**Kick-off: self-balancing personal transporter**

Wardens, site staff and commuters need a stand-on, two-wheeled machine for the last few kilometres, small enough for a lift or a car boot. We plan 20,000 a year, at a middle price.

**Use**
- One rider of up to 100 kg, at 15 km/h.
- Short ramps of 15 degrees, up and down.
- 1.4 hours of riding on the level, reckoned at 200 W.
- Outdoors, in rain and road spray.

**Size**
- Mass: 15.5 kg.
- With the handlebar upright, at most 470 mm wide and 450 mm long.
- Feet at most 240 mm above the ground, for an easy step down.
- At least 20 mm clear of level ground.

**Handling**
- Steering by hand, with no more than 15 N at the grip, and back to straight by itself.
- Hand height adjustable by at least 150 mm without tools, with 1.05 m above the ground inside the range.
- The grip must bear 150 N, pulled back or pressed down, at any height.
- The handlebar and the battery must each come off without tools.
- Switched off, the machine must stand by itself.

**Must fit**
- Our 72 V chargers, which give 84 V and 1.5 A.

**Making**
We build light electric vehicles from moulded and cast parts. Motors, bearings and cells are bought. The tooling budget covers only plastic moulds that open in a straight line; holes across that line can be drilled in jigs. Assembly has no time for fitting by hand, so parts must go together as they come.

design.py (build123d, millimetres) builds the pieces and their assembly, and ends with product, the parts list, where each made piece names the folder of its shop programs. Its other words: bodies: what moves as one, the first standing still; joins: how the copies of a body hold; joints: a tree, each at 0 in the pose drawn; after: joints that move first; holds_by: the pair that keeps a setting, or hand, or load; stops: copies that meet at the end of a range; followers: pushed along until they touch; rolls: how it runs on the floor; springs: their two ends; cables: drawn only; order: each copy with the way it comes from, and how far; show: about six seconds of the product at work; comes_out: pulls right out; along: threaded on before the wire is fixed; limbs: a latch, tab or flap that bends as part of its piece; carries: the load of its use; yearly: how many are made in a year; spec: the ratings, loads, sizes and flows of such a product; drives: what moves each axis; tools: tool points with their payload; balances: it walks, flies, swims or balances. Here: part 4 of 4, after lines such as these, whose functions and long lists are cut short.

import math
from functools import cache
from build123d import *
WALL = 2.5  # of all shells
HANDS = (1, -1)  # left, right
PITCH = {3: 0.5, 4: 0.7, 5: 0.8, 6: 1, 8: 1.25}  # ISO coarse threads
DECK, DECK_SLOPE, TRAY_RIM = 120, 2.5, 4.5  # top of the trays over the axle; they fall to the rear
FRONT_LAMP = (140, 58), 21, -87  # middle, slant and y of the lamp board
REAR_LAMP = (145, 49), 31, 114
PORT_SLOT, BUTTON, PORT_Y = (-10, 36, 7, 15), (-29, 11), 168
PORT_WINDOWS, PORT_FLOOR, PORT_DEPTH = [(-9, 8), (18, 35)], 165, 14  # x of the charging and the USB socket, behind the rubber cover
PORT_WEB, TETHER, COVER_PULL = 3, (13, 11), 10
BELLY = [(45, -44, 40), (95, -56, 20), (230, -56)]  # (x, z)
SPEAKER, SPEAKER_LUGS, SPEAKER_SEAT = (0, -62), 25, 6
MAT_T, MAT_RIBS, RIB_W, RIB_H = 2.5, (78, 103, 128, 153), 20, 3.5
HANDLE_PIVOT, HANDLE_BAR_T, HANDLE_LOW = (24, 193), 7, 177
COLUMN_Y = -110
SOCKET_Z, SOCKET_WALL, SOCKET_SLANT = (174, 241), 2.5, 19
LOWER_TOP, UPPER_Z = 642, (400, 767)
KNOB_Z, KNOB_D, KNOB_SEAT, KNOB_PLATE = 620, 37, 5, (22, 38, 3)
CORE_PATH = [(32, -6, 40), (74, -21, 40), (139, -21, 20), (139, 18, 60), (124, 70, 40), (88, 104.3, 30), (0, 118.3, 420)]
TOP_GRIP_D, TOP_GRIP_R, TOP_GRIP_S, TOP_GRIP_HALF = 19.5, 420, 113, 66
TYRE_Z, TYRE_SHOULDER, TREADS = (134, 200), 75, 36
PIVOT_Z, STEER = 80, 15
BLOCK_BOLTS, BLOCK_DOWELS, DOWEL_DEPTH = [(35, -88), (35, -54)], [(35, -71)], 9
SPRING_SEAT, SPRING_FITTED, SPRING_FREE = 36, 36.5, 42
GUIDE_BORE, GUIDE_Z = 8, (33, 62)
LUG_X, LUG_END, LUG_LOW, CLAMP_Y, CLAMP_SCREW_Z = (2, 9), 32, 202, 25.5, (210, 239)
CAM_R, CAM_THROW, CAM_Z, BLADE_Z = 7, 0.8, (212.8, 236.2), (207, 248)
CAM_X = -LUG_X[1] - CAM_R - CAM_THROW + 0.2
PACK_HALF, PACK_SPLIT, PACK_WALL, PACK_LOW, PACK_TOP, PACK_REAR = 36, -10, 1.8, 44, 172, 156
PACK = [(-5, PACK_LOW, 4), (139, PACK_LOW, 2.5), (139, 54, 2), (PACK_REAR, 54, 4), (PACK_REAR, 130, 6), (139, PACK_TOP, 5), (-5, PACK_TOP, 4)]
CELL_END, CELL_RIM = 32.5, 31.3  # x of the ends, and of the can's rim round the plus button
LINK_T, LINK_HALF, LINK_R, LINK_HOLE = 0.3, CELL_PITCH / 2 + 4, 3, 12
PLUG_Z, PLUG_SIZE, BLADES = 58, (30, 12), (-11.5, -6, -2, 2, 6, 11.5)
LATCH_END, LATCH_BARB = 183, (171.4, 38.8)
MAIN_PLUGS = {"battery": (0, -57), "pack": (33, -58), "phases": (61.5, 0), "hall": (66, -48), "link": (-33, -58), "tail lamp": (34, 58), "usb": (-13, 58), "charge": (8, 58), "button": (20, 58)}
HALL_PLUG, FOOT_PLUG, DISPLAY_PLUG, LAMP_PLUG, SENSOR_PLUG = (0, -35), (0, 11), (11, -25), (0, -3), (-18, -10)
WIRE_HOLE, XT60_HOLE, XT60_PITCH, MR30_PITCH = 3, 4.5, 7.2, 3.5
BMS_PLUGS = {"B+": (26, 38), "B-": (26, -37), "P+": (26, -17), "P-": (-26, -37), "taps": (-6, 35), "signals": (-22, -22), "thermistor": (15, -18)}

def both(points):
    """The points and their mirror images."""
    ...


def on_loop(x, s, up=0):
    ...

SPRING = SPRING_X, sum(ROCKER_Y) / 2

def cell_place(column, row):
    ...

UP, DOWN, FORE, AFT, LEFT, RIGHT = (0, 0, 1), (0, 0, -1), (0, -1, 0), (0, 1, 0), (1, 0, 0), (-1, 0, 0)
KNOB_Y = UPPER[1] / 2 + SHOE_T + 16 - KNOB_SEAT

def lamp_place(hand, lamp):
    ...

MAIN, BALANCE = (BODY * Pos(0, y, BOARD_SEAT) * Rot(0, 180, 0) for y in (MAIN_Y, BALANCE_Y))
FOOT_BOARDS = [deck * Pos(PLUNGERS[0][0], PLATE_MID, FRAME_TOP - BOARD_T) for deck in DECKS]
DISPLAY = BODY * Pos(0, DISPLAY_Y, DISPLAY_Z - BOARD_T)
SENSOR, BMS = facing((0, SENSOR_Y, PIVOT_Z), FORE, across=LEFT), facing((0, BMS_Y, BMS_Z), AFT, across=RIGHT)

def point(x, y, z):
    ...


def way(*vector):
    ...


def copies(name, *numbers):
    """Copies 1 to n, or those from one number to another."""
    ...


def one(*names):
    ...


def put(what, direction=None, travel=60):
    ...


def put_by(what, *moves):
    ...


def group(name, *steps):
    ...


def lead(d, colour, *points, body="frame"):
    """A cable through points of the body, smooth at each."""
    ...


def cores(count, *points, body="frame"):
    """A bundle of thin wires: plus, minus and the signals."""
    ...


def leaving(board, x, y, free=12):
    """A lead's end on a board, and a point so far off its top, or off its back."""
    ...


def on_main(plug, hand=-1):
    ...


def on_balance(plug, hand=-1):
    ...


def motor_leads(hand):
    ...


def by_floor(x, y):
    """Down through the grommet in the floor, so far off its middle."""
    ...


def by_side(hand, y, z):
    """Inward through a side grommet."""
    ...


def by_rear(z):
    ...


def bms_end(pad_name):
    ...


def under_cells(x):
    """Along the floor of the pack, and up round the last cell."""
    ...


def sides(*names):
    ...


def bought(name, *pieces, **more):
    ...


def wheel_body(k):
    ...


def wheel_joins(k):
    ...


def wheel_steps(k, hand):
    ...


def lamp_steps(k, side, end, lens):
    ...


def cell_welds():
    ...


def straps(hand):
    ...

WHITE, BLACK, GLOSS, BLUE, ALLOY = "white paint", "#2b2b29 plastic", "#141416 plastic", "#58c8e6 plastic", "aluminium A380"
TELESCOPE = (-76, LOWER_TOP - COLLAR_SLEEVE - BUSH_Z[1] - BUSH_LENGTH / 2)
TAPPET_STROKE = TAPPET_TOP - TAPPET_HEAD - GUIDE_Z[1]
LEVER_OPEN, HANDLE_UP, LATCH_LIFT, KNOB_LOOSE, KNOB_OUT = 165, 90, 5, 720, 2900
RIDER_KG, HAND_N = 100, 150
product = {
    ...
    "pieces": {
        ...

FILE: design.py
        **bought("push-in rubber bumper 11", "Rest foot", finish="black rubber", material="rubber EPDM", grams=1),
        **bought("silicone thermal pad 1 mm, 3 W/mK", "Thermal pad", finish="grey rubber", material="silicone", grams=3),
        **bought("waterproof loudspeaker 40 mm with two lugs and a plug in its lead, 8 ohm 2 W", "Loudspeaker", finish=BLACK, material="ABS", grams=22),
        **bought("panel USB A socket with lug and leads, 5 V 0.5 A", "USB socket", finish=BLACK, material="PBT-GF30", grams=7),
        **bought("blade battery socket, 2 poles of 100 V 40 A and 4 of 3 A", "Battery socket", finish=BLACK, material="PA6-GF30", grams=14),
        **bought("blade battery plug, 2 poles of 100 V 40 A and 4 of 3 A", "Battery plug", finish=BLACK, material="PA6-GF30", grams=12),
        **bought("remote key in a silicone sleeve with strap and stud", "Remote key", finish="#3a3a38 rubber", material="silicone", grams=14),
        **bought("NTC thermistor 10 k, potted, with leads", "Cell thermistor", finish=BLACK, material="PBT-GF30", grams=0.3),
        **bought("lithium-ion cell 18650 in a steel can, 3.6 V 2.5 Ah, 20 A", "Cell", material="steel DC01", finish="#3f8f6a plastic", grams=44),
        **bought("keyed flat charging socket with shrouded contacts, lug and leads, 125 V 3 A", "Charging socket", finish=BLACK, material="PBT-GF30", grams=7),
        **bought("sealed push button M8 x 1 with leads, momentary, 125 V 0.1 A", "Power button", finish=BLACK, material="PBT-GF30", grams=3,
                 threads=[{"male": True, "d": 8, "pitch": 1, "from": [0, 0, 0], "to": [0, 0, -8]}]),
        **bought("ISO4035 M8x1", "Button nut"),
        **bought("ISO7040 M6", "Tappet nut"),
        **bought("ISO7089 M6", "Tappet washer"),
        **bought("ISO4035 M16x1.5", "Shaft nut, thread lock"),
        **bought("NdFeB disc magnet 6 x 3, magnetised across its diameter", "Steering magnet", finish="steel", material="steel", grams=0.6),  # its zero is taught with the column upright
        **bought("ORING 2.9x1.8", "Peg ring"),
        **bought("ISO4017 M8x16", "Knob bolt"),
        **bought("ISO2338 5x14", "Block dowel"),
        **bought("ISO2338 5x75", "Handle pin"),
        **bought("ISO2338 4x40", "Bush pin"),
        **bought("ISO4762 M8x25", "Axle bolt, thread lock", "Block bolt, thread lock"),
        **bought("ISO4762 M5x16", "Deck screw, thread lock"),
        # Clamp, stem, lid, core and star screws come with a locking patch.
        **bought("ISO4762 M5x30", "Clamp screw"),
        **bought("ISO7380 M5x10", "Stem screw"),
        **bought("ISO10642 M4x12", "Lid screw"),
        **bought("ISO7380 M4x10", "Tray screw"),
        **bought("ISO4762 M6x25", "Core screw"),
        **bought("ISO7045 M4x10", "Shell screw", "Bumper screw", "Bulkhead screw"),
        **bought("ISO7045 M4x12", "Bay screw", "Bottom screw"),
        **bought("ISO7045 M4x16", "Spine screw"),
        **bought("ISO7045 M3x8", "Star screw", "Board screw", "Foot board screw"),
        **bought("TAPPING 3.5x13", "Shield screw"),
        **bought("TAPPING 2.9x9.5", "Grille screw", "Display screw", "Socket screw"),
        **bought("TAPPING 2.9x6.5", "Liner screw"),
        **bought("TAPPING 2.2x6.5", "Lamp screw", "Sensor screw", "Speaker screw", "Port screw"),
    },
    "bodies": {
        "frame": ["Chassis-1"],
        "left wheel": wheel_body(1),
        "right wheel": wheel_body(2),
        "nose": [*one("Steering arm", "Steering shaft", "Bearing spacer", "Rocker", "Shaft nut, thread lock", "Steering magnet", "Nose shield", "Nose trim",
                        "Barrel pin"), *copies("Steering bearing inner ring", 2), *copies("Shield screw", 2), *copies("Clamp screw", 2)],
        "column": one("Lower tube", "Column grip", "Collar", "Knob nut", "Knob plate", "Pressure shoe"),
        "lever": one("Clamp lever"),
        "knob": one("Knob", "Knob bolt"),
        "handlebar": [*one("Upper tube", "Neck ring", "Bar stem", "Stem screw", "Bar core", "Grips", "Lower bar shell", "Upper bar shell", "Remote key"),
                      *copies("Guide bush", 2), *copies("Bush pin", 2), *copies("Core screw", 2)],
        **{f"tappet {k}": [f"{name}-{k}" for name in ("Tappet", "Tappet washer", "Tappet nut", "Centring spring")] for k in (1, 2)},
        "port cover": one("Port cover"),
        "handle": one("Carrying handle", "Handle pad", "Handle pin"),
        "battery": [*one("Pack case", "Pack lid", "Pack cover", "Battery plug", "Protection board", "Cell thermistor", "Pack vent", *sides("cell holder")), *copies("Cell", 40), *straps(1), *straps(-1)],
    },
    "joins": [
        *wheel_joins(1), *wheel_joins(2),
        *([f"{side} {lens} lens-1", f"{side} {end} grille-1", "glue"] for side in ("Left", "Right") for end, lens in (("front", "front"), ("rear", "tail"))),
        *([f"{side} {piece}-1", f"{side} tray-1", how] for side in ("Left", "Right") for piece, how in (("mat", "snap"), ("mat trim", "glue"))),
        *([grommet, "Chassis-1", "press"] for grommet in copies("Bay grommet", 5)),
        *([pin, "Upper tube-1", "press"] for pin in copies("Bush pin", 2)),
        *([foot, "Bottom cover-1", "snap"] for foot in copies("Rest foot", 2)),
        *([pin, "Chassis-1", "press"] for pin in copies("Block dowel", 2)),
        ["Steering bearing outer ring-1", "Steering block-1", "press"], ["Steering bearing outer ring-2", "Steering block-1", "glue"],
        *([*one(a, b), how] for a, b, how in [
            ("Nose cheek", "Spine cover", "glue"), ("Display panel", "Spine cover", "glue"),
            ("Handle pad", "Carrying handle", "glue"), ("Handle pin", "Carrying handle", "press"), ("Steering magnet", "Steering shaft", "glue"), ("Nose trim", "Nose shield", "glue"),
            ("Column grip", "Lower tube", "glue"), ("Collar", "Lower tube", "glue"), ("Knob nut", "Lower tube", "press"),
            ("Knob plate", "Lower tube", "glue"), ("Bar stem", "Upper tube", "glue"), ("Grips", "Bar core", "overmould"), ("Steering arm", "Steering shaft", "press"), ("Rocker", "Steering shaft", "press"),
            ("Bay gasket", "Bay lid", "glue"), ("Lead grommet", "Chassis", "snap"), ("Pack vent", "Pack lid", "glue"),
            ("Knob bolt", "Knob", "press"), ("Upper bar shell", "Lower bar shell", "weld"), ("Remote key", "Upper bar shell", "snap"),
            ("Pack lid", "Pack case", "weld"), ("Pack cover", "Pack case", "weld")]),  # these welds are ultrasonic; their energy directors are left out
        *([c, holder, "press"] for c in copies("Cell", 40) for holder in one(*sides("cell holder"))),
        *cell_welds(), ["Cell thermistor-1", "Cell-13", "glue"],
    ],
    "joints": [
        *({"name": f"{side} wheel", "type": "hinge", "on": "frame", "moves": f"{side} wheel", "at": point(hand * sum(TYRE_Z) / 2, 0, 0), "axis": [1, 0, 0]} for side, hand in (("left", 1), ("right", -1))),
        {"name": "steering", "type": "hinge", "on": "frame", "moves": "nose", "at": point(0, BLOCK_DOWELS[0][1], PIVOT_Z), "axis": way(*AFT), "range": [-STEER, STEER]},
        {"name": "clamp lever", "type": "hinge", "on": "nose", "moves": "lever", "at": point(CAM_X, COLUMN_Y + CLAMP_Y, sum(CAM_Z) / 2), "axis": way(*UP), "range": [0, LEVER_OPEN],
         "holds_by": one("Clamp lever", "Steering arm")},
        {"name": "column release", "type": "slide", "on": "nose", "moves": "column", "at": point(0, COLUMN_Y, SOCKET_Z[1]), "axis": way(*UP), "range": [0, 85], "comes_out": True,
         "after": {"clamp lever": LEVER_OPEN}, "holds_by": one("Lower tube", "Steering arm")},
        {"name": "height knob", "type": "screw", "on": "column", "moves": "knob", "at": point(0, COLUMN_Y + KNOB_Y, KNOB_Z), "axis": way(*AFT), "pitch": PITCH[8], "range": [0, KNOB_OUT], "comes_out": True},
        {"name": "telescope", "type": "slide", "on": "column", "moves": "handlebar", "at": point(0, COLUMN_Y, LOWER_TOP), "axis": way(*UP), "range": list(TELESCOPE),
         "after": {"height knob": KNOB_LOOSE}, "holds_by": one("Pressure shoe", "Upper tube")},
        *({"name": f"tappet {k}", "type": "slide", "on": "frame", "moves": f"tappet {k}", "at": point(*place, GUIDE_Z[1]), "axis": way(*UP), "range": [-TAPPET_STROKE, 0]}
          for k, place in enumerate(both([SPRING]), 1)),
        {"name": "port cover", "type": "slide", "on": "frame", "moves": "port cover", "at": point(TETHER[0], PORT_FLOOR, TETHER[1]), "axis": way(*AFT), "range": [0, COVER_PULL],
         "holds_by": one("Port cover", "Rear fascia")},
        {"name": "carrying handle", "type": "hinge", "on": "frame", "moves": "handle", "at": point(0, *HANDLE_PIVOT), "axis": [1, 0, 0], "range": [0, HANDLE_UP], "holds_by": "hand"},
        {"name": "battery", "type": "slide", "on": "frame", "moves": "battery", "at": point(0, 60, PACK_LOW), "axis": way(*AFT), "range": [0, 200], "comes_out": True,
         "after": {"battery latch": LATCH_LIFT}, "holds_by": one("Pack case", "Rear fascia")},
    ],
    "limbs": [{"name": "battery latch", "of": "Pack case-1", "box": [[PACK_SPLIT - 1, PACK[1][0] + 1, 36], [1 - PACK_SPLIT, LATCH_END + 1, 50]],
               "at": point(0, PACK[1][0] + 1, PACK_LOW + 1.8), "axis": [1, 0, 0], "range": [0, LATCH_LIFT]}],
    "stops": [
        {"joint": "steering", "at": STEER, "between": ["Rocker-1", "Buffer-1"]},
        {"joint": "steering", "at": -STEER, "between": ["Rocker-1", "Buffer-2"]},
        {"joint": "telescope", "at": TELESCOPE[0], "between": one("Stem screw", "Collar")},
        {"joint": "telescope", "at": TELESCOPE[1], "between": ["Guide bush-2", "Collar-1"]},
        *({"joint": f"tappet {k}", "at": 0, "between": [f"Tappet washer-{k}", "Chassis-1"]} for k in (1, 2)),
    ],
    "followers": [{"joint": f"tappet {k}", "between": [f"Tappet-{k}", "Rocker-1"], "toward": 1} for k in (1, 2)],
    "springs": [{"copy": f"Centring spring-{k}", "from": ["frame", point(*place, SPRING_SEAT)], "to": [f"tappet {k}", point(*place, SPRING_SEAT + SPRING_FITTED)]}
                for k, place in enumerate(both([SPRING]), 1)],
    "drives": [{"joint": f"{side} wheel", "by": [f"Stator-{k}", f"Magnet ring-{k}"], "rated": 13, "peak": 35, "speed": 2710} for k, side in ((1, "left"), (2, "right"))],
    "rolls": {"along": [0, -1, 0], "wheels": [["left wheel", "Tyre-1"], ["right wheel", "Tyre-2"]]},
    "balances": True,
    "tools": [{"on": mat, "at": point(hand * MAT_RIBS[1], 0, DECK + MAT_T + RIB_H), "payload_kg": RIDER_KG / 2} for mat, hand in zip(one(*sides("mat")), HANDS)],
    "carries": [{"on": one(*sides("mat")), "newtons": 10 * RIDER_KG}],
    # Supply rails
    #   72 V (84 V full), 20 A, and 40 A for seconds: 20s2p pack of 5 Ah with protection board, thermistor and 40 A fuse; blade plug; XT60 on the main board.
    #     The protection board is the main switch. The tail button or the charger wakes it, and it charges the capacitors through a resistor first; off, the blades are dead.
    #   Charger, 84 V 1.5 A: tail socket, a 3 A fuse and a diode on the main board, and a minus pole and a switch of its own in the pack, which braking current doesn't pass.
    #   12 V 1 A: step-down converter on the main board, for the gate drivers and the balance board, and through polyfuses for the lamps.
    #   5 V 1 A and 3.3 V 0.3 A: regulators on the boards, for Hall sensors, loudspeaker and logic.
    #   5 V 0.5 A for the USB socket: a converter of its own from the battery, and a polyfuse.
    # Each motor: a bridge of six MOSFETs on the main board, 11 A rated and 30 A peak, by an MR30 plug and three leads of 1.5 mm2 through its axle; its Hall board by a fourth.
    # The pack reports cells, current and heat over a serial line, so that the controller tilts the rider back and stops before any limit; the charger leaves room for braking.
    # The controller holds the pack's current under 40 A.
    # Steering sensor, foot boards, display, loudspeaker and front lamps: balance board. Tail lamps, button and USB socket: main board.
    # Plugs, JST by series and pin count. Main board: charger XH 3, USB socket XH 2, link XH 4, button PH 3, pack PH 4, Hall leads PH 5, tail lamps PH 2.
    #   Balance board: link XH 4, loudspeaker XH 2, foot boards PH 4, display PH 5, steering sensor PH 6, front lamps PH 2. Only the housings of the motors and the button go on once their leads are through axle and nut.
    # No brake: the motors brake, and the foot sensors, the button or the remote key switch the gate drivers off.
    # The sealant round the leads in the grommets and the slot sleeves is left out
    # The two white leads in the battery are flat ribbons of ten cores, one to each link
    "cables": [
        *motor_leads(1), *motor_leads(-1),
        *(lead(3.2, colour, (x, -24, PLUG_Z), (x, -28.8, 54.8), (x, -32.2, 48.6), *by_floor(x, 0)[1:], (x, -32.5, 16), (x, -28.5, 7), (1.5 * x, -21.5, 4.5), (2 * x, -14.5, 9), *leaving(MAIN, -math.copysign(XT60_PITCH / 2, x), MAIN_PLUGS["battery"][1])[::-1])
          for x, colour in ((-1.7, "red"), (1.7, "black"))),
        *cores(4, (0, -24, PLUG_Z - 4), (0, -28.2, 51.5), *by_floor(0, 3.2), (-6, -28, 20), (-18, -22, 9), (-29, -15, 10), *on_main("pack")[::-1]),
        *cores(2, (0, PORT_FLOOR - PORT_DEPTH, 11), (0, 145, 8.5), (0, 140.5, 3.8), *by_rear(2.2), (-4, 112, 5), *on_main("charge")[::-1]),
        *cores(2, (26, PORT_FLOOR - PORT_DEPTH, 11), (23, 145, 10), (13, 143, 6), (3.5, 140.5, 2), *by_rear(1.1), (7, 111, 5), *on_main("usb")[::-1]),
        *cores(2, (BUTTON[0], PORT_Y - 13, BUTTON[1]), (-25, 147, 8), (-13, 144, 3), (-3.5, 141, 0.5), *by_rear(0), (-11, 111, 4), *on_main("button")[::-1]),
        *cores(4, *on_main("link"), (30, -19, 7), (26, -31, 2), (30, -43, 7), *on_balance("link")[::-1]),
        *cores(5, *leaving(SENSOR, *SENSOR_PLUG, 5), (-17.5, -24, 64), (-12, -31, 57), (-4, -35.5, 52.5), *by_floor(-1.6, -3.2), (-3, -37, 20), (-6, -42, 12), *on_balance("steering")[::-1]),
        *cores(5, *leaving(DISPLAY, *DISPLAY_PLUG, -7), (9, 28, 177), (4, -4, 178), (0, -18, 165), (10, -22, 115), (21, -21, 92), (22, -22, 72), (18, -27, 60), (6, -35, 53.5), *by_floor(1.6, -3.2),
             (3, -37, 20), (6, -42, 12), *on_balance("display")[::-1]),
        *(core for sensors, hand in zip(FOOT_BOARDS, HANDS)
          for core in cores(4, *leaving(sensors, *FOOT_PLUG, -12), (hand * 95, -10, 68), (hand * 93, -48, 56), (hand * 92.5, -59, 41), (hand * 93, -59, 14), (hand * 91.5, -58, 4.5), *by_side(hand, 0, 1.4),
                            (hand * 47, -60, 6), *on_balance("foot", hand)[::-1])),
        *(core for hand in HANDS for core in cores(2, *leaving(lamp_place(hand, FRONT_LAMP), *LAMP_PLUG, -1)[:1], (hand * 137, -80.5, 57), (hand * 129, -79, 56), (hand * 123, -79, 46), (hand * 118, -75, 24), (hand * 107, -65, 7),
                                                  (hand * 96, -60, -0.5), *by_side(hand, -1.2, -1.4), (hand * 50, -68, 3), *on_balance("lamp", hand)[::-1])),
        *(core for hand, z in zip(HANDS, (-1.1, -2.2)) for core in cores(2, *leaving(lamp_place(hand, REAR_LAMP), *LAMP_PLUG, -1)[:1], (hand * 143, 107, 45), (hand * 137, 106, 37), (hand * 128, 112, 26), (hand * 106, 130, 13),
                                                                       (hand * 76, 145, 6), (hand * 46, 147, 4.5), (hand * 16, 146, 0), (hand * 3.5, 141.5, z), *by_rear(z), (hand * 8, 114, z), (hand * 27, 106, 6),
                                                                       *on_main("tail lamp", hand)[::-1])),
        *cores(2, (11, SPEAKER[1], BELLY[0][1] + WALL + 11), (22, -61, -28), (55, -59, -25), (85, -57, -22), (97, -57, -13), (94, -56.8, -3.5), *by_side(1, 1.2, -1.4), (45, -70, -3), (16, -85, 4), *on_balance("speaker")[::-1]),
        lead(3.2, "red", (-CELL_END - LINK_T / 2, 138.6, 156), (-29, 138.4, 151), (-27, 138, 145), bms_end("B+"), body="battery"),
        lead(3.2, "black", (-CELL_END - LINK_T / 2, 14.6, 63), (-26, 14.8, 58), (-23, 17, 52), (-22, 23, 48.4), *under_cells(-22), (-23.5, 137.3, 59), bms_end("B-"), body="battery"),
        lead(3.2, "black", (BLADES[-1], 12, PLUG_Z), (14, 16, 55), (18, 22, 49), *under_cells(22), (23.5, 137.3, 59), bms_end("P-"), body="battery"),
        lead(3.2, "red", (BLADES[0], 12, PLUG_Z), (-12.5, 16, 55), (-14.5, 22, 49), *under_cells(-16), (-16, 136.8, 61), (-19, 136.6, 71), (-23.5, 137.4, 79.5), bms_end("P+"), body="battery"),
        *cores(4, (2, 12, PLUG_Z), (3, 16, 55), (6, 22, 49), *under_cells(10), (10, 136.8, 61), (14, 136.6, 71), (19.5, 137, 77.5), bms_end("signals"), body="battery"),
        *(lead(0.8, "black", (-4, 135.4, cell_place(6, 2)[1] + k), (-8 - k, 136.6, 95 + k), (-13 - k, 137.4, 89), leaving(BMS, BMS_PLUGS["thermistor"][0] + 1.8 * k, BMS_PLUGS["thermistor"][1], -1)[0], body="battery") for k in (1, -1)),
        *(lead(0.8, "white", (hand * (CELL_END + LINK_T), *cell_place(5 + hand / 2, 5)), (hand * 33.3, *cell_place(5.3 + hand / 2, 5.3)), (hand * 33.3, 129, 163), (hand * 33.2, 136, 163), (hand * 29, 139, 162), (hand * 20, 141, 157), (hand * 6 + 6, 143.5, 148),
               leaving(BMS, BMS_PLUGS["taps"][0] - hand * 4, BMS_PLUGS["taps"][1], 1)[0], body="battery") for hand in HANDS),
    ],
    "order": [
        put("Chassis-1"),
        put(copies("Centring spring", 2), UP, 70), put(copies("Tappet", 2), UP, 80), put(copies("Tappet washer", 2), DOWN), put(copies("Tappet nut", 2), DOWN),
        *(step for k, hand in ((1, 1), (2, -1)) for step in (
            put(one(*sides("wheel liner"))[k - 1], (hand, 0, 0), 20), put(copies("Liner screw", 2 * k - 1, 2 * k), (hand, 0, 0), 20), wheel_steps(k, hand), put(f"@drive {k}", DOWN, 130))),
        put(copies("Axle clamp", 2), DOWN, 30), put(copies("Axle bolt, thread lock", 8), DOWN, 30),
        group("front", put("Front fascia-1"), put("Bumper-1", FORE, 130), *lamp_steps(1, "Left", "front", "front"), *lamp_steps(2, "Right", "front", "front"), put(copies("Grille screw", 8), AFT, 20)),
        put("@front", FORE, 130), put(copies("Shell screw", 2), UP, 50), put(copies("Bumper screw", 2), DOWN, 20),
        group("rear", put("Rear fascia-1"), *lamp_steps(1, "Left", "rear", "tail"), *lamp_steps(2, "Right", "rear", "tail"), put(copies("Grille screw", 9, 12), FORE, 20),
              put("Power button-1", AFT, 30), put("Button nut-1", FORE, 15), put(one("Charging socket", "USB socket"), FORE, 30), put(copies("Port screw", 2), FORE, 15), put("Port cover-1", AFT, 25)),
        put("@rear", AFT, 150), put(copies("Shell screw", 3, 4), UP, 50),
        group("bulkhead", put("Bulkhead-1"), put(one("Steering sensor board", "Battery socket"), FORE, 30), put(copies("Sensor screw", 2) + copies("Socket screw", 2), FORE, 15)),
        put("@bulkhead", UP, 90), put(copies("Bulkhead screw", 2), UP, 90),
        put(copies("Block dowel", 2) + copies("Buffer", 2), UP),
        group("steering",
              put("Steering block-1"), put(one("Steering bearing outer ring", "Steering bearing inner ring"), AFT, 70), put("Bearing spacer-1", AFT, 55),
              put(["Steering bearing outer ring-2", "Steering bearing inner ring-2"], AFT, 25), put("Circlip-1", AFT, 10),
              group("arm", put("Steering arm-1"), group("shaft", put("Steering shaft-1"), put("Steering magnet-1", AFT, 10)), put("@shaft", FORE, 125),
                    group("shield", put("Nose shield-1"), put("Nose trim-1", FORE)), put("@shield", FORE), put(copies("Shield screw", 2), AFT, 30),
                    group("cam", put("Clamp lever-1"), put("Barrel pin-1", UP, 50)), put("@cam", AFT, 30), put(copies("Clamp screw", 2), LEFT, 35)),
              put("@arm", FORE, 100), put("Rocker-1", AFT, 30), put("Shaft nut, thread lock-1", AFT, 15)),
        put("@steering", UP, 120), put(copies("Block bolt, thread lock", 4), UP),
        group("spine", put("Spine cover-1"), put("Display board-1", DOWN, 110), put(copies("Display screw", 2), DOWN, 20), put("Display panel-1", UP, 30), put("Nose cheek-1", UP, 70),
              group("handle", put("Carrying handle-1"), put("Handle pad-1", UP, 40)), put("@handle", UP, 40), put("Handle pin-1", LEFT, 85)),
        put_by("@spine", (0, 45, 10), (0, 0, 110)), put(copies("Spine screw", 4), UP, 30),
        *(step for k in (1, 2) for step in (
            group(f"deck {k}", put(f"Deck plate-{k}"), put(f"Foot board-{k}", DOWN, 20), put(copies("Foot board screw", 2 * k - 1, 2 * k), DOWN, 15)), put(f"@deck {k}", UP, 40))),
        put(copies("Deck screw, thread lock", 8), UP, 30), put(one(*sides("tray")), UP, 130), put(copies("Tray screw", 8), UP, 25), put(one(*sides("mat trim")), UP, 20), put(one(*sides("mat")), UP, 25),
        # The bay is still open from below. The split grommet closes round the leads from above. Then all leads are plugged in, and laid into the rim with their grommets.
        put("Lead grommet-1", DOWN, 20), put(copies("Thermal pad", 2), DOWN), put(one("Main board", "Balance board"), DOWN, 70), put(copies("Board screw", 10), DOWN, 20),
        put(copies("Bay grommet", 5), DOWN), group("bay lid", put("Bay lid-1"), put("Bay gasket-1", UP, 10)), put("@bay lid", DOWN), put(copies("Bay screw", 8), DOWN),
        group("underside", put("Bottom cover-1"), put(copies("Rest foot", 2), DOWN, 15), put("Loudspeaker-1", UP, 30), put(copies("Speaker screw", 2), UP, 15)), put("@underside", DOWN, 110), put(copies("Bottom screw", 4), DOWN),
        group("column", put("Lower tube-1"), group("nut", put("Knob nut-1"), put("Pressure shoe-1", FORE, 10)), put_by("@nut", (0, -11, 0), (0, 0, 35)), put("Knob plate-1", AFT, 15), put("Column grip-1", AFT, 30),
              group("slider", put("Upper tube-1"), put("Guide bush-2", DOWN, 120), put("Guide bush-1", DOWN, 35), put(copies("Bush pin", 2), LEFT, 45)), put("@slider", DOWN, 610), put("Collar-1", UP, 170),
              group("knob", put("Knob-1"), put("Knob bolt-1", AFT, 30)), put("@knob", AFT, 20),
              group("handlebar", put("Bar core-1"), put("Grips-1", UP),  # they are moulded on, not pushed on
                    put("Bar stem-1", DOWN, 30), put(copies("Core screw", 2), UP, 35),
                    put("Lower bar shell-1", DOWN, 280), put("Upper bar shell-1", UP, 50), put("Remote key-1", UP, 30), put("Neck ring-1", DOWN, 90)),
              put("@handlebar", UP, 90), put("Stem screw-1", RIGHT, 15)),
        put("@column", UP, 90),
        group("battery", put("Pack case-1"), put(one("Battery plug", "Protection board"), RIGHT, 70),
              group("cells", put("Left cell holder-1"), put(copies("Cell", 40), RIGHT, 70), put("Right cell holder-1", RIGHT, 15), put(straps(1), LEFT, 10), put(straps(-1), RIGHT, 10), put("Cell thermistor-1", AFT, 10)),
              put("@cells", RIGHT, 70), put("Pack lid-1", RIGHT, 35), put("Pack vent-1", RIGHT, 10), put("Pack cover-1", AFT)),
        put("@battery", AFT, 200),
    ],
    "show": [
        {"move": {"height knob": KNOB_LOOSE}, "seconds": 0.5}, {"move": {"telescope": 70}, "seconds": 1}, {"move": {"height knob": 0}, "seconds": 0.5},
        {"move": {"roll": 400}, "seconds": 1.5}, {"move": {"steering": STEER, "roll": 600}, "seconds": 1}, {"move": {"steering": -STEER, "roll": 900}, "seconds": 1.5},
        {"move": {"steering": 0, "roll": 1000}, "seconds": 0.8},
    ],
    "spec": {"grams": 15500, "volts": 72, "watts": 200, "run_hours": 1.4, "use": "vehicle, outdoor",
             "loads": [{"on": "Grips-1", "newtons": HAND_N, "way": way(*toward), "at": point(*(Pos(0, COLUMN_Y, 0) * Pos(on_loop(*place))).position)}
                       for toward, place in ((AFT, (0, TOP_GRIP_S)), (DOWN, CORE_PATH[3][:2]))]},
}
